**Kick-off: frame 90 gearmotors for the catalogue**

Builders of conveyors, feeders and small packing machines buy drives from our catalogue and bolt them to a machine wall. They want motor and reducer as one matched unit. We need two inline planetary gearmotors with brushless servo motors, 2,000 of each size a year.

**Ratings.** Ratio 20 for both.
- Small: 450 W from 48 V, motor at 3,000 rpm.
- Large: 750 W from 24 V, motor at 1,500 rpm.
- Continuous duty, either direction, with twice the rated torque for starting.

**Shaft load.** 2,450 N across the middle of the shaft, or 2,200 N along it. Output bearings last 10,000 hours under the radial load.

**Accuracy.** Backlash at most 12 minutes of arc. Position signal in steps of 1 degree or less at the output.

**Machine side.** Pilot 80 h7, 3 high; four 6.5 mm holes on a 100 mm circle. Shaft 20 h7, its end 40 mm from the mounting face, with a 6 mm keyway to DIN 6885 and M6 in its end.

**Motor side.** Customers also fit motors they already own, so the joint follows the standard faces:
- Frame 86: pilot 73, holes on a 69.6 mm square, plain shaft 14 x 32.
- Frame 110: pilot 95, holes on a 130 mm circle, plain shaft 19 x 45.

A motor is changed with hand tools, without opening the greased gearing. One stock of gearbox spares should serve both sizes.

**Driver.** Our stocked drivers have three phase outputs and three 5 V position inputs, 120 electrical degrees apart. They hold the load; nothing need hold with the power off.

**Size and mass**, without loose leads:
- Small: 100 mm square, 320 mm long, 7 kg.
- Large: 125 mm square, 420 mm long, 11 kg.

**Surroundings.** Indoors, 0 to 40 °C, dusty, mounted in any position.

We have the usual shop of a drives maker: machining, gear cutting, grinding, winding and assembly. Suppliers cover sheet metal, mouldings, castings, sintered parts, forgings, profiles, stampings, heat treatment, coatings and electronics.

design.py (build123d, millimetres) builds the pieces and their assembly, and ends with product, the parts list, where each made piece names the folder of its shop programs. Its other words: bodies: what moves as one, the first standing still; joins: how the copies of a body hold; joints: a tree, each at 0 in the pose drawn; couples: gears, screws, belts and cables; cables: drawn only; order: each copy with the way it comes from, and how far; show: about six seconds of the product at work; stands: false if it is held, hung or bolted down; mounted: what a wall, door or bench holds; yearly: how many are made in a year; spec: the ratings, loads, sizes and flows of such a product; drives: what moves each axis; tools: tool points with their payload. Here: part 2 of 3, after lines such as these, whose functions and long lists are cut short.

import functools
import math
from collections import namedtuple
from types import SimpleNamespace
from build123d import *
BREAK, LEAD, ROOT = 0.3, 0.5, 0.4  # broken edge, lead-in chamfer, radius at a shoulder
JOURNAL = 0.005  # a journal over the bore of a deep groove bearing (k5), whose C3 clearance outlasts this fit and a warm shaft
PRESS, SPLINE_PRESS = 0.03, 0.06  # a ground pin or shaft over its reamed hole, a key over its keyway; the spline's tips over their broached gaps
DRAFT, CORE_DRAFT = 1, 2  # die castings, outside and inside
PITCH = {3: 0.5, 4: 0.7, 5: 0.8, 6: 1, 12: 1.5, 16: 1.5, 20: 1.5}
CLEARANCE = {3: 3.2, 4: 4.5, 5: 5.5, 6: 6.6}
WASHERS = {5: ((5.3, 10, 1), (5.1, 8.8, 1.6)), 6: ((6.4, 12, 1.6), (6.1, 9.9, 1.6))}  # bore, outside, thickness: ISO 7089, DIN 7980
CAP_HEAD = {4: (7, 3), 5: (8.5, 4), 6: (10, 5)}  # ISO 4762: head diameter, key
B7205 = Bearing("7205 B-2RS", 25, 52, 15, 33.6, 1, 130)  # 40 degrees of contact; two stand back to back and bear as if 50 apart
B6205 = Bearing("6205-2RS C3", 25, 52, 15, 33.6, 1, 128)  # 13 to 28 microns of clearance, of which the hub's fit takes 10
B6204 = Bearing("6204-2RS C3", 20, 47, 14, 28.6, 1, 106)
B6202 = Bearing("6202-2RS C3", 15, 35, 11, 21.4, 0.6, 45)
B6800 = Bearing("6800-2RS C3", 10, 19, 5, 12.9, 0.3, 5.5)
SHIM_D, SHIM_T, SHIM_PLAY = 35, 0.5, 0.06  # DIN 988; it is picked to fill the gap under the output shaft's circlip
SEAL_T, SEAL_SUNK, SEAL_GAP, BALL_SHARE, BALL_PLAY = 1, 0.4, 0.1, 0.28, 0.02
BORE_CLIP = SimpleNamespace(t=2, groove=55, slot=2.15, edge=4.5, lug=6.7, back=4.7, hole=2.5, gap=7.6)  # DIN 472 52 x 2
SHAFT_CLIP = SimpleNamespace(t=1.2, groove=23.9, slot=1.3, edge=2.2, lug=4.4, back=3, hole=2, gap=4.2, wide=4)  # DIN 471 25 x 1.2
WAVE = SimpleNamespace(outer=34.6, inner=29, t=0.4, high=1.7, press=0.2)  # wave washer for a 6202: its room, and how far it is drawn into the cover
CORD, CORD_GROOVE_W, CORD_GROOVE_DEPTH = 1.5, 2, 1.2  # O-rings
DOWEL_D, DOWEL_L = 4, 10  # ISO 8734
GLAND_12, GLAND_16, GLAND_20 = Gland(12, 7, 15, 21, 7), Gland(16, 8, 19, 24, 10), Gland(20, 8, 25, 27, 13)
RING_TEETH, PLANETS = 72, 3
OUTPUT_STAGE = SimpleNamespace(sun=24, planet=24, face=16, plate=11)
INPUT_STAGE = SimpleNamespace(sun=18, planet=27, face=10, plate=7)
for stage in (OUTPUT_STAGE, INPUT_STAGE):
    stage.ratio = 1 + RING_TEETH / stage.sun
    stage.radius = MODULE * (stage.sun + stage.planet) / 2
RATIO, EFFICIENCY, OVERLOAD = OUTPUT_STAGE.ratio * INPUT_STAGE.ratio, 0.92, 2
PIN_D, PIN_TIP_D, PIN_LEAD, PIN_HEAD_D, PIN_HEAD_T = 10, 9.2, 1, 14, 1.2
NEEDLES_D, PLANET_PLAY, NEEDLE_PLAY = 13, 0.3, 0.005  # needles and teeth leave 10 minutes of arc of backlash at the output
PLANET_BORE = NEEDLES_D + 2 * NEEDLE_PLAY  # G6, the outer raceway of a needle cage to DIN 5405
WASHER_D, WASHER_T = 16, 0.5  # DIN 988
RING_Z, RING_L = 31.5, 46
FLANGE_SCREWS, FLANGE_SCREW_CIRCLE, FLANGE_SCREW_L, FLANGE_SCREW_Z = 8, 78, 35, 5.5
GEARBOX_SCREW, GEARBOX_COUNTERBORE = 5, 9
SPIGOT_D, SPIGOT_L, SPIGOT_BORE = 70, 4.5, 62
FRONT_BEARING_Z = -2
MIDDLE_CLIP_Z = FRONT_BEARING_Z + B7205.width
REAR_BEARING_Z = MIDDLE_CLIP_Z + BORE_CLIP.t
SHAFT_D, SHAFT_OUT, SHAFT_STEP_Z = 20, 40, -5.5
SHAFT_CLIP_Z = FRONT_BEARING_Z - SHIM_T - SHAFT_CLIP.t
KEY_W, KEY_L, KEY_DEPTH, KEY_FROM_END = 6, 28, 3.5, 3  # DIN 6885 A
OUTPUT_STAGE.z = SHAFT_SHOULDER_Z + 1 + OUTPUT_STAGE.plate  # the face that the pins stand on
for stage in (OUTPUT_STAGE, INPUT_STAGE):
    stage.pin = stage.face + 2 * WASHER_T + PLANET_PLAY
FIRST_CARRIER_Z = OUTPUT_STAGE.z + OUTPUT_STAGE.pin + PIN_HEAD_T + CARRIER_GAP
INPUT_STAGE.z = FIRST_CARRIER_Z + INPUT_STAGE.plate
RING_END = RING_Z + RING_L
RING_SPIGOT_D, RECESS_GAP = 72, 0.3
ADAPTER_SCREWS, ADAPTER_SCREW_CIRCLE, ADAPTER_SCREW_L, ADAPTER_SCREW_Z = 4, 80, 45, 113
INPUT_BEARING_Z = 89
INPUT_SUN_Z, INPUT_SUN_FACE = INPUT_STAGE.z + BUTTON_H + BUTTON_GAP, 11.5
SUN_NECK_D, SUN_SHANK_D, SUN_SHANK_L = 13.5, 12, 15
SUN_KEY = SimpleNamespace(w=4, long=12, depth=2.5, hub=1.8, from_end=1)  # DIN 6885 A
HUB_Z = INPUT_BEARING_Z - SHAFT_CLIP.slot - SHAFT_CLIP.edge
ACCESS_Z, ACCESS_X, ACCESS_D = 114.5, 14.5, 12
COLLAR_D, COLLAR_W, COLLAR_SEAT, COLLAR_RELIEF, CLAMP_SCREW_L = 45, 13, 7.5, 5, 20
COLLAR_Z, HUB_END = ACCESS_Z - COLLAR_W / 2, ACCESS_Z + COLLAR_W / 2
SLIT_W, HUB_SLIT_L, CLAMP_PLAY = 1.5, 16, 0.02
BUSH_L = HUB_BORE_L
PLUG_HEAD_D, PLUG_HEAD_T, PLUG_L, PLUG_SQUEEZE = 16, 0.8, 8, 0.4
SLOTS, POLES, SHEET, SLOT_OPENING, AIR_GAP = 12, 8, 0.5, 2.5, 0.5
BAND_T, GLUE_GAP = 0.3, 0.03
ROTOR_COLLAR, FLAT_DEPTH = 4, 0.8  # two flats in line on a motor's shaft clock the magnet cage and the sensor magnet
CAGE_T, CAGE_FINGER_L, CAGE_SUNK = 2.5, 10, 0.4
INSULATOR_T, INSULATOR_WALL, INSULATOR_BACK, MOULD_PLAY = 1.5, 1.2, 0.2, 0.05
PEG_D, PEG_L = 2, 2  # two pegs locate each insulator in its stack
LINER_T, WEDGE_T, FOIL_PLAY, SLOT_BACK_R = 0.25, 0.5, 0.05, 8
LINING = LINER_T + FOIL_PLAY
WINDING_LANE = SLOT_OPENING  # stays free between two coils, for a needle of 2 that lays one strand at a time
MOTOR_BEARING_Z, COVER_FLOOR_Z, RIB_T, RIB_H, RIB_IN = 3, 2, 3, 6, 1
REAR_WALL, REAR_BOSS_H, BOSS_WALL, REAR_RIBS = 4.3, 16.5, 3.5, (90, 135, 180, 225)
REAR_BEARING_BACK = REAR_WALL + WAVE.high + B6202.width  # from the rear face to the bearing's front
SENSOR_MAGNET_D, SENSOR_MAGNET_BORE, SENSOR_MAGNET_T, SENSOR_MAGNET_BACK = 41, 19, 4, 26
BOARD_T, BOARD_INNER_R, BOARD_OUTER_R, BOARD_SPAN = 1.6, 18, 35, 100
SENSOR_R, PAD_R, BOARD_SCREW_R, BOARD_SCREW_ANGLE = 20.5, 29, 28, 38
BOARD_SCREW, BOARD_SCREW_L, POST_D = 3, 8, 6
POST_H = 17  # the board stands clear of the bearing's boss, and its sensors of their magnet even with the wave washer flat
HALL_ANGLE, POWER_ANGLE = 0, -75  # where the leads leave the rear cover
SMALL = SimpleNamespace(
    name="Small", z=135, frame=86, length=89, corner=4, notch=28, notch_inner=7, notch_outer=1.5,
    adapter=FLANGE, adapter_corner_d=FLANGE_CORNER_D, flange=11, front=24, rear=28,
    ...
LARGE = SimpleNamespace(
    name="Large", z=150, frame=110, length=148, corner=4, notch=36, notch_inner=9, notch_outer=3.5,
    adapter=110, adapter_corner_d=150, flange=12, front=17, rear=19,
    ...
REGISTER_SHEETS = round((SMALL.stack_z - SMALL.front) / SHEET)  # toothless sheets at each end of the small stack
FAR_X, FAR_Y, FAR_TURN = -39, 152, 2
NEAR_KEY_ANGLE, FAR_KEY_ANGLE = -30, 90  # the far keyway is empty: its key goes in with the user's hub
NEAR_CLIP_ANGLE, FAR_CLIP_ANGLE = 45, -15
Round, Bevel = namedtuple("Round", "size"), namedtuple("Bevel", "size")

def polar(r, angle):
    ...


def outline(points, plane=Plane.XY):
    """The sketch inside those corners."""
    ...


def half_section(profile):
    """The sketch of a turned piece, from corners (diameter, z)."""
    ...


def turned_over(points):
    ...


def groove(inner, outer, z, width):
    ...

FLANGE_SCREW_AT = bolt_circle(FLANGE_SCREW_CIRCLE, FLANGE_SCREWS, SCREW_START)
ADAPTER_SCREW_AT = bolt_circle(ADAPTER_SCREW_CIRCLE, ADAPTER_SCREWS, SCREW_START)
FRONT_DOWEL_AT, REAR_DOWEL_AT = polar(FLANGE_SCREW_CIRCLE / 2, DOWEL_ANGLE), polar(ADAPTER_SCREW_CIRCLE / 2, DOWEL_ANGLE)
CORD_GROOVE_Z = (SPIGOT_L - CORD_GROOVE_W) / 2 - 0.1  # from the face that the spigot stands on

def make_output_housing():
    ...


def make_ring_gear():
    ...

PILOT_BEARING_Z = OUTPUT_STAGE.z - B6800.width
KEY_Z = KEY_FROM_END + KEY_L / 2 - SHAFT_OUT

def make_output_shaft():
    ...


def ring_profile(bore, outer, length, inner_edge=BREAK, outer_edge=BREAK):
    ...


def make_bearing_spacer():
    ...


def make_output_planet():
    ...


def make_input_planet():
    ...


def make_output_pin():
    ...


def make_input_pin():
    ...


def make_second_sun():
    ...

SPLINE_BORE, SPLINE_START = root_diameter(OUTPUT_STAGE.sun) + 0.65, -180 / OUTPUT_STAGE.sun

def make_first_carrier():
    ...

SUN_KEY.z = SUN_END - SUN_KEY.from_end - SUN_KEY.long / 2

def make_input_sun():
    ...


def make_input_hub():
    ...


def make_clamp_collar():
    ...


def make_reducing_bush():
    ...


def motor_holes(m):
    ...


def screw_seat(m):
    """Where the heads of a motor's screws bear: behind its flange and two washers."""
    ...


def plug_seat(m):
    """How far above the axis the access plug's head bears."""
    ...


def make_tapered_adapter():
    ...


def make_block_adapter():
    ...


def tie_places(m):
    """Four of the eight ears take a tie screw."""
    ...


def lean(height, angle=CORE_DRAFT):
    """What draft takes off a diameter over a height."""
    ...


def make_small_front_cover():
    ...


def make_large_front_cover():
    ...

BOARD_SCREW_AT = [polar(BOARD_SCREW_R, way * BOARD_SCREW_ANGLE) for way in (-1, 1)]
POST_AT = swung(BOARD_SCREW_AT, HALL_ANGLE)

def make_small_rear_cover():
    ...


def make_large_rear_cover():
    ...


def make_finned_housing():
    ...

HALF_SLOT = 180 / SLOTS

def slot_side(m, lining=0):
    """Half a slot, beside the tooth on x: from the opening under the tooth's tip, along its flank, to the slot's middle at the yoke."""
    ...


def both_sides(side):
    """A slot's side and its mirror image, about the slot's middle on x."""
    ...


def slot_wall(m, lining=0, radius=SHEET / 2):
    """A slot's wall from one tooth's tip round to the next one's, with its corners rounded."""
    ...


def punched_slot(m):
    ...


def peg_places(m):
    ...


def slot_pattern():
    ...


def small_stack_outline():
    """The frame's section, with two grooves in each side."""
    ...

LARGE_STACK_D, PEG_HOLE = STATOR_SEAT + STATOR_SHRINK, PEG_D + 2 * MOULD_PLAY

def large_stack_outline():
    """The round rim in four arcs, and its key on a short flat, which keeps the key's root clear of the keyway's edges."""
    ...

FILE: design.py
def make_small_lamination():
    with BuildPart() as sheet:
        with BuildSketch():
            add(outline(small_stack_outline()))
            Circle(SMALL.bore / 2, mode=Mode.SUBTRACT)
            one = outline(punched_slot(SMALL))
            with slot_pattern():
                add(one, mode=Mode.SUBTRACT)
            with Locations(*peg_places(SMALL)):
                Circle(PEG_HOLE / 2, mode=Mode.SUBTRACT)
            with Locations(*tie_places(SMALL)):
                Circle(CLEARANCE[SMALL.tie] / 2, mode=Mode.SUBTRACT)
        extrude(amount=SHEET)
    return sheet.part


def make_register_lamination():
    with BuildPart() as sheet:
        with BuildSketch():
            add(outline(small_stack_outline()))
            Circle(SMALL.spigot / 2, mode=Mode.SUBTRACT)
            with Locations(*tie_places(SMALL)):
                Circle(CLEARANCE[SMALL.tie] / 2, mode=Mode.SUBTRACT)
        extrude(amount=SHEET)
    return sheet.part


def make_large_lamination():
    with BuildPart() as sheet:
        with BuildSketch():
            add(outline(large_stack_outline()))
            Circle(LARGE.bore / 2, mode=Mode.SUBTRACT)
            one = outline(punched_slot(LARGE))
            with slot_pattern():
                add(one, mode=Mode.SUBTRACT)
            with Locations(*peg_places(LARGE)):
                Circle(PEG_HOLE / 2, mode=Mode.SUBTRACT)
        extrude(amount=SHEET)
    return sheet.part


def insulator(m):
    """The end cap of a stack: it lies on z = 0, its pegs reach into the sheets, and two walls on each tooth keep the coil."""
    t, window = INSULATOR_T, outline(punched_slot(m))
    with BuildPart() as cap:
        with BuildSketch():
            Circle(m.insulator / 2)
            Circle(m.bore / 2 + INSULATOR_BACK, mode=Mode.SUBTRACT)
            with slot_pattern():
                add(window, mode=Mode.SUBTRACT)
        extrude(amount=t)
        with BuildSketch():
            with Locations(*peg_places(m)):
                Circle(PEG_D / 2)
        extrude(amount=-PEG_L)
        chamfer(cap.edges().group_by(Axis.Z)[0], BREAK)
        with BuildSketch(Plane.XY.offset(t)):
            with PolarLocations(m.tip - INSULATOR_WALL / 2, SLOTS):
                Rectangle(INSULATOR_WALL, 2 * (slot_side(m)[0][1] - LEAD))
            with PolarLocations(m.yoke + INSULATOR_WALL / 2, SLOTS):
                Rectangle(INSULATOR_WALL, 2 * (slot_side(m)[-1][1] - WINDING_LANE))
        extrude(amount=m.wall_h, taper=DRAFT / 2)
    return cap.part


def make_small_insulator():
    return insulator(SMALL)


def make_large_insulator():
    return insulator(LARGE)


def liner_side(m, depth):
    """A slot liner's section, so deep under the face that lies on the iron."""
    return slot_wall(m, FOIL_PLAY + depth, 2 * LINER_T - depth)


def wedge_side(m, depth):
    """A wedge's section, so deep under the face that the coils lie on: a roof from one lip of the liner to the other."""
    reach = m.tip + LINING + WEDGE_T - depth
    return both_sides([(reach, m.tooth / 2 + LINING + LINER_T), (reach, reach * math.tan(math.radians(HALF_SLOT)), Round(3 * WEDGE_T - depth))])


def foil_length(m):
    """Liners and wedges run through the stack and both insulators."""
    return m.stack + 2 * INSULATOR_T


def folded_foil(m, side, thickness):
    with BuildPart() as foil:
        extrude(outline(side(m, 0) + side(m, thickness)[::-1]), foil_length(m), (0, 0, 1))
    return foil.part


def make_small_slot_liner():
    return folded_foil(SMALL, liner_side, LINER_T)


def make_large_slot_liner():
    return folded_foil(LARGE, liner_side, LINER_T)


def make_small_slot_wedge():
    return folded_foil(SMALL, wedge_side, WEDGE_T)


def make_large_slot_wedge():
    return folded_foil(LARGE, wedge_side, WEDGE_T)


def coil_depth(m, reach):
    """How thick a coil is wound at a distance from the axis."""
    half = math.radians(HALF_SLOT)
    return reach * math.tan(half) - WINDING_LANE / 2 / math.cos(half) - m.tooth / 2 - LINING


def coil(m):
    """The coil on the tooth on x; its origin is the middle of the stack."""
    wide, long = m.tooth + 2 * LINING, foil_length(m)
    with BuildPart() as winding:
        for reach in (m.tip + LINING + WEDGE_T + FOIL_PLAY, m.yoke - LINING - LINER_T):
            depth = coil_depth(m, reach)
            with BuildSketch(Plane.YZ.offset(reach)):
                RectangleRounded(wide + 2 * depth, long + 2 * depth, depth + LINING)
        loft(ruled=True)
        Box(3 * m.yoke, wide, long, mode=Mode.SUBTRACT)
    return winding.part


def make_small_coil():
    return coil(SMALL)


def make_large_coil():
    return coil(LARGE)


def motor_shaft_front(m):
    b, collar = m.bearing, m.core_bore + ROTOR_COLLAR
    shoulder = MOTOR_BEARING_Z + b.width
    return [(m.shaft - CLAMP_PLAY, -m.shaft_out, Bevel(LEAD)), (m.shaft - CLAMP_PLAY, 0), (b.bore + JOURNAL, 2), (b.bore + JOURNAL, shoulder, Round(ROOT)), (b.bore + 5, shoulder, Bevel(BREAK)),
            (b.bore + 5, m.stack_z - ROTOR_COLLAR, Round(ROOT)), (collar, m.stack_z - ROTOR_COLLAR, Bevel(BREAK))]


def motor_shaft_rear(m):
    magnet, shoulder = m.length - SENSOR_MAGNET_BACK, m.length - REAR_BEARING_BACK
    seat, rest, end = SENSOR_MAGNET_BORE - 2 * GLUE_GAP, m.core_bore + PRESS, shoulder + B6202.width
    return [(m.core_bore + ROTOR_COLLAR, m.stack_z, Bevel(BREAK)), (rest, m.stack_z, Round(ROOT)), (rest, magnet, Bevel(BREAK / 2)), (seat, magnet, Round(ROOT / 2)), (seat, shoulder, Bevel(BREAK)),
            (B6202.bore + JOURNAL, shoulder, Round(ROOT)), (B6202.bore + JOURNAL, end, Bevel(LEAD))]


SENSOR_FLAT = SENSOR_MAGNET_BORE / 2 - FLAT_DEPTH


def shaft_flats(m):
    """The cage's flat and the sensor magnet's: distance from the axis, first and last station."""
    return [((m.core_bore + ROTOR_COLLAR) / 2 - FLAT_DEPTH, m.stack_z - ROTOR_COLLAR, m.stack_z), (SENSOR_FLAT, m.length - SENSOR_MAGNET_BACK, m.length - REAR_BEARING_BACK)]


def flatted(d, flat):
    """The sketch of a bore with a flat on +x."""
    y = math.sqrt(d**2 / 4 - flat**2)
    return Face(Wire([Edge.make_line((flat, -y), (flat, y)), Edge.make_three_point_arc((flat, y), (-d / 2, 0), (flat, -y))]))


def motor_shaft(m):
    profile = motor_shaft_front(m) + motor_shaft_rear(m)
    with BuildPart() as shaft:
        revolve(half_section([(0, profile[0][1]), *profile, (0, profile[-1][1])]), Axis.Z)
        for flat, start, end in shaft_flats(m):
            with Locations((flat, 0, start)):
                Box(m.core, m.core, end - start, align=(Align.MIN, Align.CENTER, Align.MIN), mode=Mode.SUBTRACT)
    return shaft.part


def make_small_motor_shaft():
    return motor_shaft(SMALL)


def make_large_motor_shaft():
    return motor_shaft(LARGE)


def core_profile(m):
    return ring_profile(m.core_bore, m.core, m.stack, 2 * ROOT, BREAK)


def rotor_core(m):
    with BuildPart() as core:
        revolve(half_section(core_profile(m)), Axis.Z)
    return core.part


def make_small_rotor_core():
    return rotor_core(SMALL)


def make_large_rotor_core():
    return rotor_core(LARGE)


def magnet_diameter(m):
    return m.bore - 2 * (AIR_GAP + BAND_T)


def make_arc_magnet(m):
    with BuildPart() as magnet:
        revolve(groove(m.core + 2 * GLUE_GAP, magnet_diameter(m), 0, m.stack), Axis.Z, m.magnet_arc)
    return magnet.part


def magnet_cage(m):
    """A disc under the core's drive end, which is at z = 0: the magnets stop on it, and its fingers space them."""
    inner, outer, half = m.core / 2 + MOULD_PLAY, magnet_diameter(m) / 2 - CAGE_SUNK, (360 / POLES - m.magnet_arc) / 2
    side = [(r, r * math.tan(math.radians(half)) - MOULD_PLAY) for r in (inner, outer)]
    with BuildPart(mode=Mode.PRIVATE) as finger:
        extrude(outline(turned_over(side) + side[::-1]), CAGE_FINGER_L - 2 * LEAD, taper=DRAFT / 2)
        extrude(finger.faces().sort_by(Axis.Z)[-1], 2 * LEAD, taper=25)
    with BuildPart() as cage:
        with BuildSketch():
            Circle(magnet_diameter(m) / 2)
            add(flatted(m.core_bore + ROTOR_COLLAR + 2 * MOULD_PLAY, shaft_flats(m)[0][0] + GLUE_GAP), mode=Mode.SUBTRACT)
        extrude(amount=-CAGE_T)
        chamfer(cage.faces().sort_by(Axis.Z)[-1].inner_wires()[0].edges(), BREAK)
        with PolarLocations(0, POLES, 180 / POLES):
            add(finger.part)
    return cage.part


def make_small_magnet_cage():
    return magnet_cage(SMALL)


def make_large_magnet_cage():
    return magnet_cage(LARGE)


def make_sensor_magnet():
    with BuildPart() as magnet:
        with BuildSketch():
            Circle(SENSOR_MAGNET_D / 2)
            add(flatted(SENSOR_MAGNET_BORE, SENSOR_FLAT + GLUE_GAP), mode=Mode.SUBTRACT)
        extrude(amount=SENSOR_MAGNET_T)
    return magnet.part


def make_sleeve(inner, outer, length):
    with BuildPart() as sleeve:
        revolve(groove(inner, outer, 0, length), Axis.Z)
    return sleeve.part


def make_hall_board():
    with BuildPart() as board:
        with BuildSketch() as flat:
            Circle(BOARD_OUTER_R)
            Circle(BOARD_INNER_R, mode=Mode.SUBTRACT)
            Polygon((0, 0), polar(2 * BOARD_OUTER_R, -BOARD_SPAN / 2), polar(2 * BOARD_OUTER_R, BOARD_SPAN / 2), align=None, mode=Mode.INTERSECT)
            fillet(flat.vertices(), 1)
            with Locations(*BOARD_SCREW_AT):
                Circle(CLEARANCE[BOARD_SCREW] / 2, mode=Mode.SUBTRACT)
        extrude(amount=BOARD_T)
    return board.part


# ================================================================ bought parts
def ball_track(b, play=0):
    return Plane.XZ * Pos((b.bore + b.outer) / 4, b.width / 2) * Face(Wire.make_circle(BALL_SHARE * (b.outer - b.bore) / 2 + play))


def make_inner_ring(b):
    with BuildPart() as ring:
        revolve(half_section([(b.bore, 0, Bevel(b.edge)), (b.land, 0), (b.land, b.width), (b.bore, b.width, Bevel(b.edge))]), Axis.Z)
        revolve(ball_track(b, BALL_PLAY), Axis.Z, mode=Mode.SUBTRACT)
    return ring.part


def make_outer_ring(b):
    land = b.outer - b.land + b.bore
    with BuildPart() as ring:
        revolve(half_section([(land, 0), (b.outer, 0, Bevel(b.edge)), (b.outer, b.width, Bevel(b.edge)), (land, b.width)]), Axis.Z)
        revolve(ball_track(b), Axis.Z)
        for z in () if b in (B7205, B6205) else (SEAL_SUNK, b.width - 2 * SEAL_SUNK):
            revolve(groove(b.land + SEAL_GAP, land + SEAL_GAP, z, SEAL_SUNK), Axis.Z)
    return ring.part


def make_bore_circlip():
    c, outer = BORE_CLIP, BORE_CLIP.groove / 2
    reach, across = outer - c.lug + c.hole, c.gap / 2 + c.hole
    turn = math.asin(across / reach)
    with BuildPart() as ring:
        with BuildSketch() as flat:
            Circle(outer + c.back)
            with Locations((0, -0.2 * c.back)):
                Circle(outer - 0.8 * c.back, mode=Mode.SUBTRACT)
            with Locations(Rot(Z=math.degrees(turn))), Locations((-c.gap / 4, -outer)):
                Rectangle(2 * c.hole + c.gap / 2, 2 * c.lug)
            mirror(about=Plane.YZ)
            Circle(outer, mode=Mode.INTERSECT)
            Rectangle(c.gap, 2 * outer, align=(Align.CENTER, Align.MAX), mode=Mode.SUBTRACT)
            fillet(flat.vertices(), 0.2 * c.back)
            with Locations(*[(side * across, -reach * math.cos(turn)) for side in (-1, 1)]):
                Circle(c.hole / 2, mode=Mode.SUBTRACT)
        extrude(amount=c.t)
    return ring.part


def make_shaft_circlip():
    c, inner = SHAFT_CLIP, SHAFT_CLIP.groove / 2
    across = (c.gap + c.wide) / 2
    down = math.sqrt((inner + c.lug - c.hole) ** 2 - across**2)
    with BuildPart() as ring:
        with BuildSketch() as flat:
            with Locations((0, 0.2 * c.back)):
                Circle(inner + 0.8 * c.back)
            with Locations((-across, -0.6 * inner), (across, -0.6 * inner)):
                Rectangle(c.wide, inner + c.lug, align=(Align.CENTER, Align.MAX))
            Circle(inner + c.lug, mode=Mode.INTERSECT)
            Circle(inner, mode=Mode.SUBTRACT)
            Rectangle(c.gap, inner + 2 * c.lug, align=(Align.CENTER, Align.MAX), mode=Mode.SUBTRACT)
            fillet(flat.vertices(), 0.15 * c.back)
            with Locations((-across, -down), (across, -down)):
                Circle(c.hole / 2, mode=Mode.SUBTRACT)
        extrude(amount=c.t)
    return ring.part


def make_wave_washer():
    wave = (WAVE.high + WAVE.press - WAVE.t) / 2
    rim = lambda d: Edge.make_spline([(*polar(d / 2, a), wave + polar(wave, 3 * a)[0]) for a in range(0, 360, 10)], periodic=True)
    with BuildPart() as washer:
        extrude(Face.make_surface_from_curves(rim(WAVE.inner), rim(WAVE.outer)), WAVE.t, (0, 0, 1))
    return washer.part


def make_o_ring(spigot):
    with BuildPart() as ring:
        Torus(spigot / 2 - CORD_GROOVE_DEPTH + CORD / 2, CORD / 2)
    return ring.part


def make_cap_screw(d, length):
    head, key = CAP_HEAD[d]
    with BuildPart() as screw:
        revolve(half_section([(0, -length), (d, -length, Bevel(min(0.12 * d, 0.6))), (d, 0), (head, 0), (head, d, Bevel(d / 10)), (0, d)]), Axis.Z)
        with BuildSketch(Plane.XY.offset(d)):
            RegularPolygon(key / 2, 6, major_radius=False)
        extrude(amount=-0.55 * d, mode=Mode.SUBTRACT)
    return screw.part


def make_board_screw():
    with BuildPart() as screw:
        revolve(half_section([(0, -BOARD_SCREW_L), (BOARD_SCREW, -BOARD_SCREW_L, Bevel(0.36)), (BOARD_SCREW, 0), (5.6, 0), (5.6, 2.4, Round(1.3)), (0, 2.4)]), Axis.Z)
        with Locations((0, 0, 2.4)), PolarLocations(0, 2, 0, 180):
            Box(3, 0.7, 2.6, mode=Mode.SUBTRACT)
    return screw.part


def make_key(width, length):
    with BuildPart() as key:
        with BuildSketch():
            SlotOverall(length, width)
        extrude(amount=width)
        chamfer(key.faces().sort_by(Axis.Z)[0].edges() + key.faces().sort_by(Axis.Z)[-1].edges(), BREAK)
    return key.part


def make_dowel():
    lead = 0.63
    with BuildPart() as pin:
        revolve(half_section([(0, 0), (DOWEL_D - lean(lead, 15), 0), (DOWEL_D, lead), (DOWEL_D, DOWEL_L, Round(0.08 * DOWEL_D)), (0, DOWEL_L)]), Axis.Z)
    return pin.part


def make_access_plug():
    wall, body = 2, ACCESS_D + PLUG_SQUEEZE
    with BuildPart() as plug:
        revolve(half_section([(0, PLUG_HEAD_T), (PLUG_HEAD_D, PLUG_HEAD_T, Round(LEAD)), (PLUG_HEAD_D, 0), (body, 0), (body, -PLUG_L, Bevel(0.8)), (body - 2 * wall, -PLUG_L), (body - 2 * wall, -LEAD), (0, -LEAD)]), Axis.Z)
    return plug.part


def make_gland(g):
    hexagon, nut = 0.22 * g.high, 0.3 * g.high
    with BuildPart() as gland:
        revolve(half_section([(g.bore, -g.length), (g.thread, -g.length, Bevel(0.7)), (g.thread, nut), (0.95 * g.flats, nut), (0.95 * g.flats, g.high, Round(0.2 * g.flats)), (g.bore, g.high)]), Axis.Z)
        for z, high in ((0, hexagon), (nut, 0.35 * g.high)):
            with BuildSketch(Plane.XY.offset(z)):
                RegularPolygon(g.flats / 2, 6, major_radius=False)
                Circle(g.bore / 2, mode=Mode.SUBTRACT)
            extrude(amount=high)
    return gland.part


LeadPlug = namedtuple("LeadPlug", "ways pitch high long rim")
SIGNAL_PLUG, SMALL.plug, LARGE.plug = LeadPlug(5, 2.5, 6, 14, 1.5), LeadPlug(3, 8, 8, 25, 0), LeadPlug(3, 16, 16, 48, 0)


def make_lead_plug(p):
    """A keyed plug lying on z = 0; the leads enter at x = 0."""
    with BuildPart() as plug:
        Box(p.long, p.ways * p.pitch + 2 * p.rim, p.high, align=(Align.MIN, Align.CENTER, Align.MIN))
        with BuildSketch(Plane.YZ.offset(p.long)):
            with Locations((0, p.high / 2)), GridLocations(p.pitch, 0, p.ways, 1):
                Rectangle(0.7 * p.pitch, 0.5 * p.high)
        extrude(amount=-p.long / 3, mode=Mode.SUBTRACT)
        with Locations((0.75 * p.long, p.pitch / 2, p.high)):
            Box(p.long / 2, p.pitch / 3, p.high / 4)  # the key
    return plug.part


# ================================================================ places
def lying(x, y, height, turn):
    return Pos(x, y, height) * Rot(Z=turn) * Plane(origin=(0, 0, 0), x_dir=(0, 1, 0), z_dir=(1, 0, 0)).location


NEAR = SimpleNamespace(name="near", k=0, motor=SMALL, angle=NEAR_KEY_ANGLE, clip=NEAR_CLIP_ANGLE, place=lying(0, 0, SMALL.adapter / 2, 0))
FAR = SimpleNamespace(name="far", k=1, motor=LARGE, angle=FAR_KEY_ANGLE, clip=FAR_CLIP_ANGLE, place=lying(FAR_X, FAR_Y, LARGE.adapter / 2, FAR_TURN))
UNITS = (NEAR, FAR)
OVER = Rot(X=180)


def at(u, z, xy=(0, 0), angle=0):
    """A station of a unit's gearbox."""
    return u.place * Pos(*xy, z) * Rot(Z=angle)


def on_motor(u, z, xy=(0, 0), angle=0):
    return at(u, u.motor.z + z, xy, angle)


def on_rear(u, z, xy=(0, 0), angle=0):
    return on_motor(u, u.motor.length + z, xy, angle)


def carrier_angle(u, stage):
    return u.angle * (1 if stage is OUTPUT_STAGE else OUTPUT_STAGE.ratio)


def on_pins(u, stage, z=0):
    """The places on a stage's pins, each turned as its planet meshes with the ring."""
    angles = [carrier_angle(u, stage) + 360 * k / PLANETS for k in range(PLANETS)]
    return [at(u, stage.z + z, polar(stage.radius, a), a * (1 - RING_TEETH / stage.planet)) for a in angles]


def from_above(u, y):
    """On the line of the clamp screw, z pointing up."""
    return at(u, ACCESS_Z, (ACCESS_X, y)) * Rot(X=-90)


def sheets(u):
    return [on_motor(u, u.motor.stack_z + k * SHEET) for k in range(round(u.motor.stack / SHEET))]


def stack_ends(u):
    return [on_motor(u, u.motor.stack_z) * OVER, on_motor(u, u.motor.stack_z + u.motor.stack)]


def pattern(u, z, count, start=0):
    return [on_motor(u, z, angle=start + 360 * k / count) for k in range(count)]


def in_slots(u):
    return pattern(u, u.motor.stack_z - INSULATOR_T, SLOTS, HALF_SLOT)


def on_floor(u, back, aside):
    """A plug's place behind a motor, with its leads coming from the near side."""
    spot = on_rear(u, back, (aside, 0)).position
    return Pos(spot.X, spot.Y, 0) * Rot(Z=90)


NEAR.plugs, FAR.plugs = (on_floor(NEAR, 56, 95), on_floor(NEAR, 32, 55)), (on_floor(FAR, 80, 125), on_floor(FAR, 45, 75))
GEARBOX_BEARINGS, SEAL_Z = (FRONT_BEARING_Z, REAR_BEARING_Z), (SEAL_SUNK, B6205.width - SEAL_SUNK - SEAL_T)
REGISTER_Z = [z + k * SHEET for z in (SMALL.front, SMALL.stack_z + SMALL.stack) for k in range(REGISTER_SHEETS)]

if __name__ == "__main__":
    output_housing, ring_gear, output_shaft, spacer = make_output_housing(), make_ring_gear(), make_output_shaft(), make_bearing_spacer()
    output_planet, input_planet, output_pin, input_pin = make_output_planet(), make_input_planet(), make_output_pin(), make_input_pin()
    second_sun, first_carrier, input_sun, hub, collar = make_second_sun(), make_first_carrier(), make_input_sun(), make_input_hub(), make_clamp_collar()
    small_sheet, register_sheet, large_sheet = make_small_lamination(), make_register_lamination(), make_large_lamination()
    small_insulator, large_insulator, small_coil, large_coil = make_small_insulator(), make_large_insulator(), make_small_coil(), make_large_coil()
    small_magnet, large_magnet, board = make_arc_magnet(SMALL), make_arc_magnet(LARGE), make_hall_board()
    small_liner, large_liner, small_wedge, large_wedge = make_small_slot_liner(), make_large_slot_liner(), make_small_slot_wedge(), make_large_slot_wedge()
    inner, outer = ({b: make(b) for b in (B7205, B6205, B6204, B6202, B6800)} for make in (make_inner_ring, make_outer_ring))
    seal, washer = make_sleeve(B6205.land + SEAL_GAP, B6205.outer - B6205.land + B6205.bore, SEAL_T), make_sleeve(PIN_D + SHIM_PLAY, WASHER_D, WASHER_T)
    output_needles, input_needles = (make_sleeve(PIN_D + 2 * NEEDLE_PLAY, PLANET_BORE, s.face) for s in (OUTPUT_STAGE, INPUT_STAGE))
    bore_clip, shaft_clip, wave, dowel = make_bore_circlip(), make_shaft_circlip(), make_wave_washer(), make_dowel()
    key, sun_key = make_key(KEY_W, KEY_L), make_key(SUN_KEY.w, SUN_KEY.long)
    front_cord, rear_cord, hall_gland = make_o_ring(SPIGOT_D), make_o_ring(RING_SPIGOT_D), make_gland(GLAND_12)
    sensor_magnet, signal_plug, shim = make_sensor_magnet(), make_lead_plug(SIGNAL_PLUG), make_sleeve(B7205.bore + SHIM_PLAY, SHIM_D, SHIM_T)
    screw, board_screw, access_plug = functools.cache(make_cap_screw), make_board_screw(), make_access_plug()
    plain_washer, spring_washer = ({d: make_sleeve(*w[k]) for d, w in WASHERS.items()} for k in (0, 1))
    small_bearings = [on_motor(NEAR, MOTOR_BEARING_Z), on_rear(NEAR, -REAR_BEARING_BACK), on_rear(FAR, -REAR_BEARING_BACK)]
    cord_z = CORD_GROOVE_Z + CORD_GROOVE_W / 2

    assembly = Compound(children=[
        *[at(u, 0) * output_housing for u in UNITS],  # Output housing
        *[at(u, RING_Z) * ring_gear for u in UNITS],  # Ring gear
        at(NEAR, RING_END) * make_tapered_adapter(),  # Tapered adapter-1
        at(FAR, RING_END) * make_block_adapter(),  # Block adapter-1
        *[from_above(u, plug_seat(u.motor)) * access_plug for u in UNITS],  # Access plug
        *[at(u, FLANGE_SCREW_Z, p) * OVER * screw(GEARBOX_SCREW, FLANGE_SCREW_L) for u in UNITS for p in FLANGE_SCREW_AT],  # Flange screw
        *[at(u, ADAPTER_SCREW_Z, p) * screw(GEARBOX_SCREW, ADAPTER_SCREW_L) for u in UNITS for p in ADAPTER_SCREW_AT],  # Adapter screw
        *[p * dowel for u in UNITS for p in (at(u, RING_Z + DOWEL_L / 2, FRONT_DOWEL_AT) * OVER, at(u, RING_END - DOWEL_L / 2, REAR_DOWEL_AT))],  # Dowel
        *[at(u, RING_Z + cord_z) * front_cord for u in UNITS],  # Front O-ring
        *[at(u, RING_END + cord_z) * rear_cord for u in UNITS],  # Rear O-ring
        *[at(u, z) * inner[B7205] for u in UNITS for z in GEARBOX_BEARINGS],  # Gearbox bearing inner ring
        *[at(u, z) * outer[B7205] for u in UNITS for z in GEARBOX_BEARINGS],  # Gearbox bearing outer ring
        *[at(u, z + side) * seal for u in UNITS for z in GEARBOX_BEARINGS for side in SEAL_Z],  # Gearbox bearing seal
        *[at(u, INPUT_BEARING_Z) * inner[B6205] for u in UNITS],  # Input bearing inner ring
        *[at(u, INPUT_BEARING_Z) * outer[B6205] for u in UNITS],  # Input bearing outer ring
        *[at(u, INPUT_BEARING_Z + side) * seal for u in UNITS for side in SEAL_Z],  # Input bearing seal
        *[at(u, FRONT_BEARING_Z - SHIM_T) * shim for u in UNITS],  # Bearing shim
        *[at(u, z) * bore_clip for u in UNITS for z in (MIDDLE_CLIP_Z, INPUT_BEARING_Z - BORE_CLIP.t)],  # Bore circlip
        *[at(u, z, angle=a) * shaft_clip for u in UNITS for z, a in ((SHAFT_CLIP_Z, u.clip), (INPUT_BEARING_Z - SHAFT_CLIP.t, 0))],  # Shaft circlip
        *[at(u, MIDDLE_CLIP_Z) * spacer for u in UNITS],  # Bearing spacer
        *[at(u, 0, angle=u.angle) * output_shaft for u in UNITS],  # Output shaft
        at(NEAR, KEY_Z, polar(SHAFT_D / 2 - KEY_DEPTH, NEAR.angle), NEAR.angle) * Rot(Y=90) * key,  # Key-1
        *[p * output_pin for u in UNITS for p in on_pins(u, OUTPUT_STAGE)],  # Output pin
        *[p * output_planet for u in UNITS for p in on_pins(u, OUTPUT_STAGE, WASHER_T + PLANET_PLAY / 2)],  # Output planet
        *[p * output_needles for u in UNITS for p in on_pins(u, OUTPUT_STAGE, WASHER_T + PLANET_PLAY / 2)],  # Output needles
        *[p * input_pin for u in UNITS for p in on_pins(u, INPUT_STAGE)],  # Input pin
        *[p * input_planet for u in UNITS for p in on_pins(u, INPUT_STAGE, WASHER_T + PLANET_PLAY / 2)],  # Input planet
        *[p * input_needles for u in UNITS for p in on_pins(u, INPUT_STAGE, WASHER_T + PLANET_PLAY / 2)],  # Input needles
        *[p * washer for u in UNITS for s in (OUTPUT_STAGE, INPUT_STAGE) for z in (0, s.pin - WASHER_T) for p in on_pins(u, s, z)],  # Thrust washer
        *[at(u, PILOT_BEARING_Z) * inner[B6800] for u in UNITS],  # Pilot bearing inner ring
        *[at(u, PILOT_BEARING_Z) * outer[B6800] for u in UNITS],  # Pilot bearing outer ring
        *[at(u, OUTPUT_STAGE.z, angle=carrier_angle(u, INPUT_STAGE) + SPLINE_START) * second_sun for u in UNITS],  # Second sun
        *[at(u, FIRST_CARRIER_Z, angle=carrier_angle(u, INPUT_STAGE)) * first_carrier for u in UNITS],  # First carrier
        *[at(u, INPUT_SUN_Z) * input_sun for u in UNITS],  # Input sun
        *[at(u, HUB_Z) * hub for u in UNITS],  # Input hub
        *[at(u, INPUT_SUN_Z + SUN_KEY.z, (SUN_SHANK_D / 2 - SUN_KEY.depth, 0)) * Rot(Y=90) * sun_key for u in UNITS],  # Sun key
        *[at(u, COLLAR_Z) * collar for u in UNITS],  # Clamp collar
        *[from_above(u, COLLAR_SEAT) * screw(GEARBOX_SCREW, CLAMP_SCREW_L) for u in UNITS],  # Clamp screw
        at(NEAR, HUB_END - BUSH_L) * make_reducing_bush(),  # Reducing bush-1

        on_motor(NEAR, 0) * make_small_front_cover(),  # Small front cover-1
        on_rear(NEAR, 0) * make_small_rear_cover(),  # Small rear cover-1
        *[p * small_sheet for p in sheets(NEAR)],  # Small lamination
        *[on_motor(NEAR, z) * register_sheet for z in REGISTER_Z],  # Register lamination
        *[p * small_insulator for p in stack_ends(NEAR)],  # Small insulator
        *[p * small_liner for p in in_slots(NEAR)],  # Small slot liner
        *[p * small_coil for p in pattern(NEAR, SMALL.stack_z + SMALL.stack / 2, SLOTS)],  # Small coil
        *[p * small_wedge for p in in_slots(NEAR)],  # Small slot wedge
        on_motor(NEAR, 0) * make_small_motor_shaft(),  # Small motor shaft-1
        on_motor(NEAR, SMALL.stack_z) * make_small_rotor_core(),  # Small rotor core-1
        on_motor(NEAR, SMALL.stack_z) * make_small_magnet_cage(),  # Small magnet cage-1
        *[p * small_magnet for p in pattern(NEAR, SMALL.stack_z, POLES, -SMALL.magnet_arc / 2)],  # Small magnet
        on_motor(NEAR, SMALL.stack_z) * make_sleeve(magnet_diameter(SMALL), SMALL.bore - 2 * AIR_GAP, SMALL.stack),  # Small rotor band-1
        *[on_rear(NEAR, -SMALL.tie_sunk, p) * screw(SMALL.tie, SMALL.tie_l) for p in tie_places(SMALL)],  # Small tie screw
        *[on_motor(NEAR, SMALL.flange, p) * plain_washer[5] for p in motor_holes(SMALL)],  # Small washer
        *[on_motor(NEAR, SMALL.flange + WASHERS[5][0][2], p) * spring_washer[5] for p in motor_holes(SMALL)],  # Small spring washer
        *[on_motor(NEAR, screw_seat(SMALL), p) * screw(SMALL.screw, SMALL.screw_l) for p in motor_holes(SMALL)],  # Small motor screw

        on_motor(FAR, 0) * make_large_front_cover(),  # Large front cover-1
        on_motor(FAR, LARGE.front) * make_finned_housing(),  # Finned housing-1
        on_rear(FAR, 0) * make_large_rear_cover(),  # Large rear cover-1
        *[p * large_sheet for p in sheets(FAR)],  # Large lamination
        *[p * large_insulator for p in stack_ends(FAR)],  # Large insulator
        *[p * large_liner for p in in_slots(FAR)],  # Large slot liner
        *[p * large_coil for p in pattern(FAR, LARGE.stack_z + LARGE.stack / 2, SLOTS)],  # Large coil
        *[p * large_wedge for p in in_slots(FAR)],  # Large slot wedge
        on_motor(FAR, 0) * make_large_motor_shaft(),  # Large motor shaft-1
        on_motor(FAR, LARGE.stack_z) * make_large_rotor_core(),  # Large rotor core-1
        on_motor(FAR, LARGE.stack_z) * make_large_magnet_cage(),  # Large magnet cage-1
        *[p * large_magnet for p in pattern(FAR, LARGE.stack_z, POLES, -LARGE.magnet_arc / 2)],  # Large magnet
        on_motor(FAR, LARGE.stack_z) * make_sleeve(magnet_diameter(LARGE), LARGE.bore - 2 * AIR_GAP, LARGE.stack),  # Large rotor band-1
        *[on_rear(FAR, -LARGE.tie_sunk, p) * screw(LARGE.tie, LARGE.tie_l) for p in tie_places(LARGE)],  # Large tie screw
        *[on_motor(FAR, LARGE.flange, p) * plain_washer[6] for p in motor_holes(LARGE)],  # Large washer
        *[on_motor(FAR, LARGE.flange + WASHERS[6][0][2], p) * spring_washer[6] for p in motor_holes(LARGE)],  # Large spring washer
        *[on_motor(FAR, screw_seat(LARGE), p) * screw(LARGE.screw, LARGE.screw_l) for p in motor_holes(LARGE)],  # Large motor screw
        on_motor(FAR, MOTOR_BEARING_Z) * inner[B6204],  # Large motor bearing inner ring-1
        on_motor(FAR, MOTOR_BEARING_Z) * outer[B6204],  # Large motor bearing outer ring-1

        *[p * inner[B6202] for p in small_bearings],  # Motor bearing inner ring
        *[p * outer[B6202] for p in small_bearings],  # Motor bearing outer ring
        *[on_rear(u, -REAR_WALL - WAVE.high) * wave for u in UNITS],  # Wave washer
        *[on_rear(u, -SENSOR_MAGNET_BACK) * sensor_magnet for u in UNITS],  # Sensor magnet
        *[on_rear(u, -POST_H, angle=HALL_ANGLE) * OVER * board for u in UNITS],  # Hall board

        *[on_rear(u, -POST_H - BOARD_T, p) * OVER * board_screw for u in UNITS for p in POST_AT],  # Board screw
        *[on_rear(u, 0, polar(PAD_R, HALL_ANGLE)) * hall_gland for u in UNITS],  # Hall gland
        on_rear(NEAR, 0, polar(SMALL.gland_r, POWER_ANGLE)) * make_gland(SMALL.gland),  # Small gland-1
        on_rear(FAR, 0, polar(LARGE.gland_r, POWER_ANGLE)) * make_gland(LARGE.gland),  # Large gland-1
        *[u.plugs[0] * signal_plug for u in UNITS],  # Signal plug
        NEAR.plugs[1] * make_lead_plug(SMALL.plug),  # Small power plug-1
        FAR.plugs[1] * make_lead_plug(LARGE.plug),  # Large power plug-1
    ])


# ================================================================ product
def copies(piece, *numbers):
    return [f"{piece}-{n}" for n in numbers]


def of(u, piece, each=1):
    """A unit's copies of a piece that both units have."""
    return copies(piece, *range(u.k * each + 1, (u.k + 1) * each + 1))


def own(u, piece, count=1):
    """The copies of a piece that is a motor's own."""
    return copies(f"{u.motor.name} {piece}", *range(1, count + 1))


def point(place):
    return [round(v, 4) for v in place.position]


def way(u, x=0, y=0, z=1):
    return [round(v, 6) for v in at(u, z, (x, y)).position - u.place.position]


def made(name, material, finish):
    return {name: {"folder": name.lower().replace(" ", "_"), "material": material, "finish": finish}}


def bought(name, sold_as, finish=None, material=None, grams=None, **more):
    entry = {"bought": sold_as, "finish": finish, "material": material, "grams": grams, **more}
    return {name: {word: value for word, value in entry.items() if value is not None}}


def ball_bearing(name, b):
    sold_as = f"sealed {'angular contact ' * (b is B7205)}ball bearing {b.code}, {b.bore} x {b.outer} x {b.width}"
    rings = bought(f"{name} inner ring", sold_as, "bright steel", "bearing steel 100Cr6", round(0.3 * b.grams, 1)) | bought(f"{name} outer ring", sold_as, "bright steel", "bearing steel 100Cr6", round(0.68 * b.grams, 1))
    return rings | (bought(f"{name} seal", sold_as, "black rubber", "rubber NBR", 1) if b in (B7205, B6205) else {})


def parallel_key(name, width, length, grams):
    return bought(name, f"parallel key DIN6885 A {width} x {width} x {length}, steel C45", "blackened steel", "steel C45", grams)


def arc_magnet(m, grams):
    return bought(f"{m.name} magnet", f"neodymium arc magnet N38SH, R{magnet_diameter(m) / 2:g} x R{m.core / 2:g} x {m.stack}, {m.magnet_arc} degrees", "nickel", "neodymium", grams)


def cap_screw(name, d, length, finish="blackened steel"):
    return bought(name, f"ISO4762 M{d}x{length}", finish)


def winding(m, grams):
    return bought(f"{m.name} coil", f"enamelled copper wire {m.wire}, class F, {m.turns} turns of {m.strands} strands", "copper", "copper", grams)


def gland_entry(name, g, grams, seal):
    thread = {"male": True, "d": g.thread, "pitch": PITCH[g.thread], "from": [0, 0, 0], "to": [0, 0, -g.length]}
    return bought(name, f"cable gland M{g.thread} x 1.5, nylon, {seal}", "black plastic", "PA6", grams, threads=[thread])


GEAR_STEEL, CORE_STEEL, CLEAR_ANODISED = "case-hardening steel 16MnCr5", "electrical steel M400-50A", "aluminium"
pieces = {
    **made("Output housing", "aluminium 6061-T6", CLEAR_ANODISED),
    **made("Tapered adapter", "aluminium 6061-T6", CLEAR_ANODISED),
    **made("Block adapter", "aluminium 6061-T6", CLEAR_ANODISED),
    **made("Ring gear", "alloy steel 42CrMo4", "blackened steel"),
    **made("Output shaft", "alloy steel 42CrMo4", "bright steel"),
    **made("Bearing spacer", "steel C45", "steel"),
    **made("Output planet", GEAR_STEEL, "steel"),
    **made("Input planet", GEAR_STEEL, "steel"),
    **made("Second sun", GEAR_STEEL, "steel"),
    **made("Input sun", GEAR_STEEL, "steel"),
    **made("Output pin", GEAR_STEEL, "bright steel"),
    **made("Input pin", GEAR_STEEL, "bright steel"),
    **made("First carrier", "alloy steel 42CrMo4", "steel"),
    **made("Input hub", "alloy steel 42CrMo4", "steel"),
    **made("Clamp collar", "steel C45", "blackened steel"),
    **made("Reducing bush", "steel C45", "steel"),
    **made("Small front cover", "aluminium A380", "black paint"),
    **made("Small rear cover", "aluminium A380", "black paint"),
    **made("Large front cover", "aluminium A380", "black paint"),
    **made("Large rear cover", "aluminium A380", "black paint"),
    **made("Finned housing", "aluminium 6063-T6", "#1c1e21 anodised"),
    **made("Small lamination", CORE_STEEL, "black paint"),
    **made("Register lamination", CORE_STEEL, "black paint"),
    **made("Large lamination", CORE_STEEL, "steel"),
    **made("Small insulator", "PA6-GF30", "#e6dfc8 plastic"),
    **made("Large insulator", "PA6-GF30", "#e6dfc8 plastic"),
    # Liners and wedges are class F laminate (DMD), a PET film between two polyester fleeces
    **made("Small slot liner", "PET", "white plastic"),
    **made("Large slot liner", "PET", "white plastic"),
    **made("Small slot wedge", "PET", "white plastic"),
    **made("Large slot wedge", "PET", "white plastic"),
    **made("Small magnet cage", "PA6-GF30", "#e6dfc8 plastic"),
    **made("Large magnet cage", "PA6-GF30", "#e6dfc8 plastic"),
    **made("Small motor shaft", "steel C45", "bright steel"),
    **made("Large motor shaft", "steel C45", "bright steel"),
    **made("Small rotor core", "free-cutting steel 11SMnPb30", "steel"),
    **made("Large rotor core", "free-cutting steel 11SMnPb30", "steel"),
    **made("Hall board", "FR4", "green"),
    **ball_bearing("Gearbox bearing", B7205),
    **ball_bearing("Input bearing", B6205),
    **ball_bearing("Pilot bearing", B6800),
    **ball_bearing("Motor bearing", B6202),
    **ball_bearing("Large motor bearing", B6204),
    **bought("Output needles", f"needle roller and cage assembly K{PIN_D}x{NEEDLES_D}x{OUTPUT_STAGE.face}", "bright steel", "bearing steel 100Cr6", 4),
    **bought("Input needles", f"needle roller and cage assembly K{PIN_D}x{NEEDLES_D}x{INPUT_STAGE.face}", "bright steel", "bearing steel 100Cr6", 2.5),
    **bought("Thrust washer", "shim ring 10 x 16 x 0.5, steel, DIN 988", "steel", "steel strip, cold rolled", 0.5),
    **bought("Bearing shim", "shim ring 25 x 35 x 0.5, steel, DIN 988", "bright steel", "steel strip, cold rolled", 1.8),
    **bought("Bore circlip", "bore circlip DIN 472 52 x 2, groove 55 x 2.15", "blackened spring steel", "spring steel", 8.8, flexible=True),
    **bought("Shaft circlip", "shaft circlip DIN 471 25 x 1.2, groove 23.9 x 1.3", "blackened spring steel", "spring steel", 1.8, flexible=True),
    **bought("Wave washer", "wave spring washer for bearing 6202, 34.6 x 29 x 0.4, free height 3, 60 N at 1.7", "bright steel", "spring steel", 0.9, flexible=True),
    **parallel_key("Key", KEY_W, KEY_L, 7.5),
    **parallel_key("Sun key", SUN_KEY.w, SUN_KEY.long, 1.4),
    **bought("Dowel", "hardened dowel pin 4 m6 x 10, steel, ISO 8734", "bright steel", "hardened steel", 1),
    **bought("Front O-ring", "O-ring 67 x 1.5, NBR 70", "black rubber", "rubber NBR", 0.5),
    **bought("Rear O-ring", "O-ring 69 x 1.5, NBR 70", "black rubber", "rubber NBR", 0.5),
    **bought("Access plug", "push-in rubber hole plug 12 mm, flat head 16", "black rubber", "rubber NBR", 0.9),
    **cap_screw("Flange screw", GEARBOX_SCREW, FLANGE_SCREW_L),
    **cap_screw("Adapter screw", GEARBOX_SCREW, ADAPTER_SCREW_L),
    **cap_screw("Clamp screw", GEARBOX_SCREW, CLAMP_SCREW_L),
    **cap_screw("Small motor screw", SMALL.screw, SMALL.screw_l, "stainless steel"),
    **cap_screw("Large motor screw", LARGE.screw, LARGE.screw_l),
    **bought("Small washer", "ISO7089 M5", "blackened steel"),
    **bought("Large washer", "ISO7089 M6", "blackened steel"),
    **bought("Small spring washer", "spring lock washer DIN 7980 M5", "stainless steel", "stainless spring steel 301", 0.4),
    **bought("Large spring washer", "spring lock washer DIN 7980 M6", "blackened spring steel", "spring steel", 0.6),
    **cap_screw("Small tie screw", SMALL.tie, SMALL.tie_l),
    **bought("Large tie screw", f"socket head tie screw M{LARGE.tie} x {LARGE.tie_l}, class 8.8", "blackened steel", "bolt steel 23MnB4", 21,
             threads=[{"male": True, "d": LARGE.tie, "pitch": PITCH[LARGE.tie], "from": [0, 0, 22 - LARGE.tie_l], "to": [0, 0, -LARGE.tie_l]}]),
    **bought("Board screw", f"ISO7045 M{BOARD_SCREW}x{BOARD_SCREW_L}"),
    **winding(SMALL, 19),
    **winding(LARGE, 42),
    **arc_magnet(SMALL, 7),
    **arc_magnet(LARGE, 21.5),
    **bought("Small rotor band", "glass-fibre banding tape 0.3, resin bonded", "#d8cf9a plastic", "glass fibre", 2.3),
    **bought("Large rotor band", "glass-fibre banding tape 0.3 x 20, resin bonded", "#d8cf9a plastic", "glass fibre", 6),
    **bought("Sensor magnet", "bonded ferrite ring magnet 41 x 19 x 4, 8 poles on the face, D-bore with its flat under a north pole", "dark grey", "ferrite", 15),
    **bought("Signal plug", "JST SM plug, keyed, 5 contacts, 3 A", "black plastic", "PA6", 1.5),
    **bought("Small power plug", "Powerpole PP30 plug, keyed, 3 poles, 30 A", "black plastic", "PC", 9),
    **bought("Large power plug", "Powerpole PP75 plug, keyed, 3 poles, 75 A", "black plastic", "PC", 55),
    **gland_entry("Hall gland", GLAND_12, 4, "for a cable of 3 to 6.5"),
    **gland_entry("Small gland", GLAND_16, 7, "with a three-hole seal, 3 x 3"),
    **gland_entry("Large gland", GLAND_20, 13, "with a three-hole seal, 3 x 5"),
}


def ends(copies_):
    return list(zip(copies_, copies_[1:]))


def unit(u):
    """Bodies, joins, joints, couples and order of assembly of one gearmotor."""
    m, small, n = u.motor, u.motor is SMALL, u.name
    (housing, ring, shaft, spacer, shim, second_sun, carrier, input_sun, hub, sun_key, collar, clamp_screw, front_cord, rear_cord, pilot_inner, pilot_outer, wave, sensor_magnet, board) = (
        of(u, piece)[0] for piece in ("Output housing", "Ring gear", "Output shaft", "Bearing spacer", "Bearing shim", "Second sun", "First carrier", "Input sun", "Input hub", "Sun key", "Clamp collar", "Clamp screw",
                                      "Front O-ring", "Rear O-ring", "Pilot bearing inner ring", "Pilot bearing outer ring", "Wave washer", "Sensor magnet", "Hall board"))
    front_cover, rear_cover, motor_shaft, core, cage, band, power_plug = (own(u, piece)[0] for piece in ("front cover", "rear cover", "motor shaft", "rotor core", "magnet cage", "rotor band", "power plug"))
    inner, outer, seals = (of(u, f"Gearbox bearing {part}", 2 * each) + of(u, f"Input bearing {part}", each) for part, each in (("inner ring", 1), ("outer ring", 1), ("seal", 2)))
    bearings = [[inner[k], outer[k], *seals[2 * k:2 * k + 2]] for k in range(3)]
    bore_clips, shaft_clips, dowels, washers = of(u, "Bore circlip", 2), of(u, "Shaft circlip", 2), of(u, "Dowel", 2), of(u, "Thrust washer", 4 * PLANETS)
    pins, planets, needles = ([of(u, f"{stage} {piece}", PLANETS) for stage in ("Output", "Input")] for piece in ("pin", "planet", "needles"))
    front_bearing = [f"{'Motor' if small else 'Large motor'} bearing {side} ring-1" for side in ("inner", "outer")]
    rear_bearing = [f"Motor bearing {side} ring-{u.k + 2}" for side in ("inner", "outer")]
    body = "Tapered adapter-1" if small else "Block adapter-1"
    bush, key = (["Reducing bush-1"], ["Key-1"]) if small else ([], [])
    plug = of(u, "Access plug")
    stack, caps, coils, magnets = own(u, "lamination", len(sheets(u))), own(u, "insulator", 2), own(u, "coil", SLOTS), own(u, "magnet", POLES)
    liners, wedges = own(u, "slot liner", SLOTS), own(u, "slot wedge", SLOTS)
    registers = copies("Register lamination", *range(1, 2 * REGISTER_SHEETS + 1))
    pile = registers[:REGISTER_SHEETS] + stack + registers[REGISTER_SHEETS:] if small else stack
    lead_glands = of(u, "Hall gland") + own(u, "gland")
    axis, front, up = way(u), way(u, z=-1), way(u, y=1, z=0)
    wheels = [[f"{n} {stage} planet {k + 1}" for k in range(PLANETS)] for stage in ("output", "input")]

    bodies = {
        f"{n} output": [shaft, *key, spacer, shim, shaft_clips[0], *inner[:2], pilot_outer, *pins[0], *washers[:2 * PLANETS]],
        f"{n} carrier": [carrier, second_sun, pilot_inner, *pins[1], *washers[2 * PLANETS:]],
        f"{n} rotor": [input_sun, hub, sun_key, inner[2], shaft_clips[1], collar, clamp_screw, *bush, motor_shaft, core, cage, *magnets, band, sensor_magnet, front_bearing[0], rear_bearing[0]],
        **{wheels[s][k]: [planets[s][k], needles[s][k]] for s in (0, 1) for k in range(PLANETS)}}
    joins = [
        *[[a, b, "press"] for a, b in ((inner[0], shaft), (inner[1], shaft), (inner[2], hub), (outer[0], housing), (outer[1], housing), (pilot_inner, second_sun), (second_sun, carrier),
                                       (input_sun, hub), (sun_key, input_sun), (core, motor_shaft), (front_bearing[0], motor_shaft), (rear_bearing[0], motor_shaft))],
        *[[pin, holder, "press"] for row, holder in zip(pins, (shaft, carrier)) for pin in row],
        *[[dowel, ring, "press"] for dowel in dowels], *[[p, body, "press"] for p in plug], *[[k, shaft, "press"] for k in key],
        *[[a, b, "clamp"] for a, b in ends([collar, hub, *bush, motor_shaft])],  # the collar's one screw (12.9, 8.3 N m) squeezes all of these in turn
        *[[a, b, "snap"] for a, b in zip(bore_clips + shaft_clips, (housing, body, shaft, hub))],  # circlips are sprung into their grooves with pliers
        *[[a, b, "glue"] for a, b in ends(pile)],  # the sheets are bonded by their varnish
        *[[sheet, "Finned housing-1", "press"] for sheet in stack if not small],
        [caps[0], stack[0], "glue"], [caps[1], stack[-1], "glue"], *[[c, cap, "tie"] for c in coils for cap in caps],  # wound on, then the whole stator is varnished
        *[[liner, other, "glue"] for liner, wedge in zip(liners, wedges) for other in (*caps, wedge)],
        *[[magnet, holder, "glue"] for magnet in magnets for holder in (core, band)],
        [cage, core, "glue"], [sensor_magnet, motor_shaft, "glue"]]
    # Screws without a spring washer are set with medium threadlocker; only their threads are listed

    hinge = lambda name, on, place: {"name": name, "type": "hinge", "on": on, "moves": name, "at": point(place), "axis": axis}
    joints = [hinge(f"{n} output", "frame", at(u, MIDDLE_CLIP_Z)), hinge(f"{n} carrier", f"{n} output", at(u, PILOT_BEARING_Z)), hinge(f"{n} rotor", "frame", at(u, INPUT_BEARING_Z))]
    couples = []
    for s, (stage, on) in enumerate(((OUTPUT_STAGE, f"{n} output"), (INPUT_STAGE, f"{n} carrier"))):
        joints += [hinge(name, on, place) for name, place in zip(wheels[s], on_pins(u, stage, stage.pin / 2))]
        turns = -RING_TEETH / stage.planet * (1, OUTPUT_STAGE.ratio)[s]
        couples += [{"follows": name, "drive": f"{n} output", "ratio": turns, "between": [gear, ring], "planet": True} for name, gear in zip(wheels[s], planets[s])]
    couples += [{"follows": f"{n} carrier", "drive": f"{n} output", "ratio": OUTPUT_STAGE.ratio - 1, "between": [second_sun, planets[0][0]], "planet": True},
                {"follows": f"{n} rotor", "drive": f"{n} output", "ratio": RATIO, "between": [input_sun, planets[1][0]], "planet": True}]

    put = lambda what, direction=None, travel=0: {"put": what if isinstance(what, list) else [what], **({"from": direction, "travel": travel} if direction else {})}
    group = lambda name, *steps: {"group": f"{n} {name}", "steps": list(steps)}
    aside = lambda name: f"@{n} {name}"
    planet_steps = lambda s: [put(f"@{name} set", axis, 30) for name in wheels[s]]
    order = [
        # The sheets are piled on a mandrel with a blade in one slot, bonded and gauged; the die shaves the large sheets' rim to 0.02
        group("stator", put(stack[0]), *[put(sheet, axis, 2) for sheet in stack[1:]],
              *([put(sheet, front, 2) for sheet in registers[REGISTER_SHEETS - 1::-1]] + [put(sheet, axis, 2) for sheet in registers[REGISTER_SHEETS:]] if small else []),
              put(caps[0], front, 15), put(caps[1], axis, 15), put(liners, axis, m.stack + 15), {"put": coils, "in_place": "wound"}, put(wedges, axis, m.stack + 15)),
        # The magnets are bonded unmagnetised; the banded rotor is balanced with putty in two planes to G2.5, and magnetised with a north pole over the flats
        group("rotor", put(motor_shaft), put(core, axis, m.length), put(cage, front, m.length), put(magnets, axis, m.length), {"put": [band], "in_place": "wound"},
              put(sensor_magnet, axis, 30), put(rear_bearing, axis, 20), put(front_bearing, front, 70)),
        # The Hall cable is soldered into its board, and leads are threaded through their glands before their plugs are crimped on; the order has no step for cables
        group("rear end", put(rear_cover), put(lead_glands, axis, 15), put(board, front, 30), put(of(u, "Board screw", 2), front, 30), put(wave, front, 35)),
        *[group("housed stator", put("Finned housing-1"), put(aside("stator"), axis, m.length))] * (not small),
        # The stator is clamped down on the front cover, and the rotor is lowered into it between two centres in its shaft's ends, which keep it off the teeth
        group("motor", put(front_cover), put(aside("stator" if small else "housed stator"), axis, 30), put(aside("rotor"), axis, m.length + m.shaft_out), put(aside("rear end"), axis, 40),
              put(own(u, "tie screw", 4), axis, m.tie_l + 5)),
        # A pin stands on its head, and its washers, needles and planet go over its tip with grease, which keeps them there while it is pressed in
        *[{"group": f"{wheels[s][k]} set", "steps": [put(pins[s][k]), *[put(p, front, 30) for p in (washers[(2 * s + 1) * PLANETS + k], needles[s][k], planets[s][k], washers[2 * s * PLANETS + k])]]}
          for s in (0, 1) for k in range(PLANETS)],
        group("output", put(shaft), *planet_steps(0)),
        group("carrier", put(carrier), put(second_sun, front, 35), put([pilot_inner, pilot_outer], front, 10), *planet_steps(1)),
        group("sun", put(input_sun), put(sun_key, way(u, 1, 0, 0), 10)),
        group("hub", put(hub), put(aside("sun"), front, 20), put(bearings[2], front, 45), put(shaft_clips[1], front, 30)),  # sealant over the key keeps the grease from the clamp
        group("collar", put(collar), put(clamp_screw, up, 40)),  # left loose; it is tightened through the access hole once the motor is screwed on
        group("adapter", put(body), put(aside("hub"), front, 50), put(bore_clips[1], front, 30), put(aside("collar"), axis, 50), *[put(b, axis, 40) for b in bush]),
        group("ring", put(ring), put(dowels[0], front, 10), put(dowels[1], axis, 10), put(rear_cord, axis, 10)),
        # Before the adapter closes it, the gear room is a third filled with synthetic grease, which is no piece here
        group("gearmotor", put(housing), put(bore_clips[0], axis, 30), put(bearings[1], axis, 30), put(front_cord, axis, 10), put(aside("output"), axis, 85),
              put(spacer, front, 60), put(bearings[0], front, 60), put(shim, front, 45),  # the front bearing is pressed on by both its rings at once
              put(shaft_clips[0], front, 45), put(aside("ring"), axis, 40), put(of(u, "Flange screw", FLANGE_SCREWS), front, 50), put(aside("carrier"), axis, 55), put(aside("adapter"), axis, 30),
              put(of(u, "Adapter screw", ADAPTER_SCREWS), axis, 90), put(aside("motor"), axis, 55), put(own(u, "washer", 4), axis, m.length), put(own(u, "spring washer", 4), axis, m.length),
              put(own(u, "motor screw", 4), axis, m.length + m.screw_l), *[put(p, up, 15) for p in plug], *[put(k, way(u, *polar(1, u.angle), 0), 10) for k in key]),
        put(aside("gearmotor"), [0, 0, 1], 130), put([*of(u, "Signal plug"), power_plug], [0, 0, 1], 130)]
    rated = m.watts / (m.rpm * math.pi / 30) * RATIO * EFFICIENCY
    drive = {"joint": f"{n} output", "by": [coils[0], magnets[0]],
             "rated": round(rated, 1), "peak": round(OVERLOAD * rated, 1), "speed": m.rpm / RATIO * 6, "brake": False}
    return SimpleNamespace(bodies=bodies, joins=joins, joints=joints, couples=couples, order=order, drive=drive)


HALL_CABLE_D = 4
LEAD_BEND, LINK_BEND = 3.5, 3  # in diameters
PHASE_COLOURS = ("yellow rubber", "green rubber", "blue rubber")
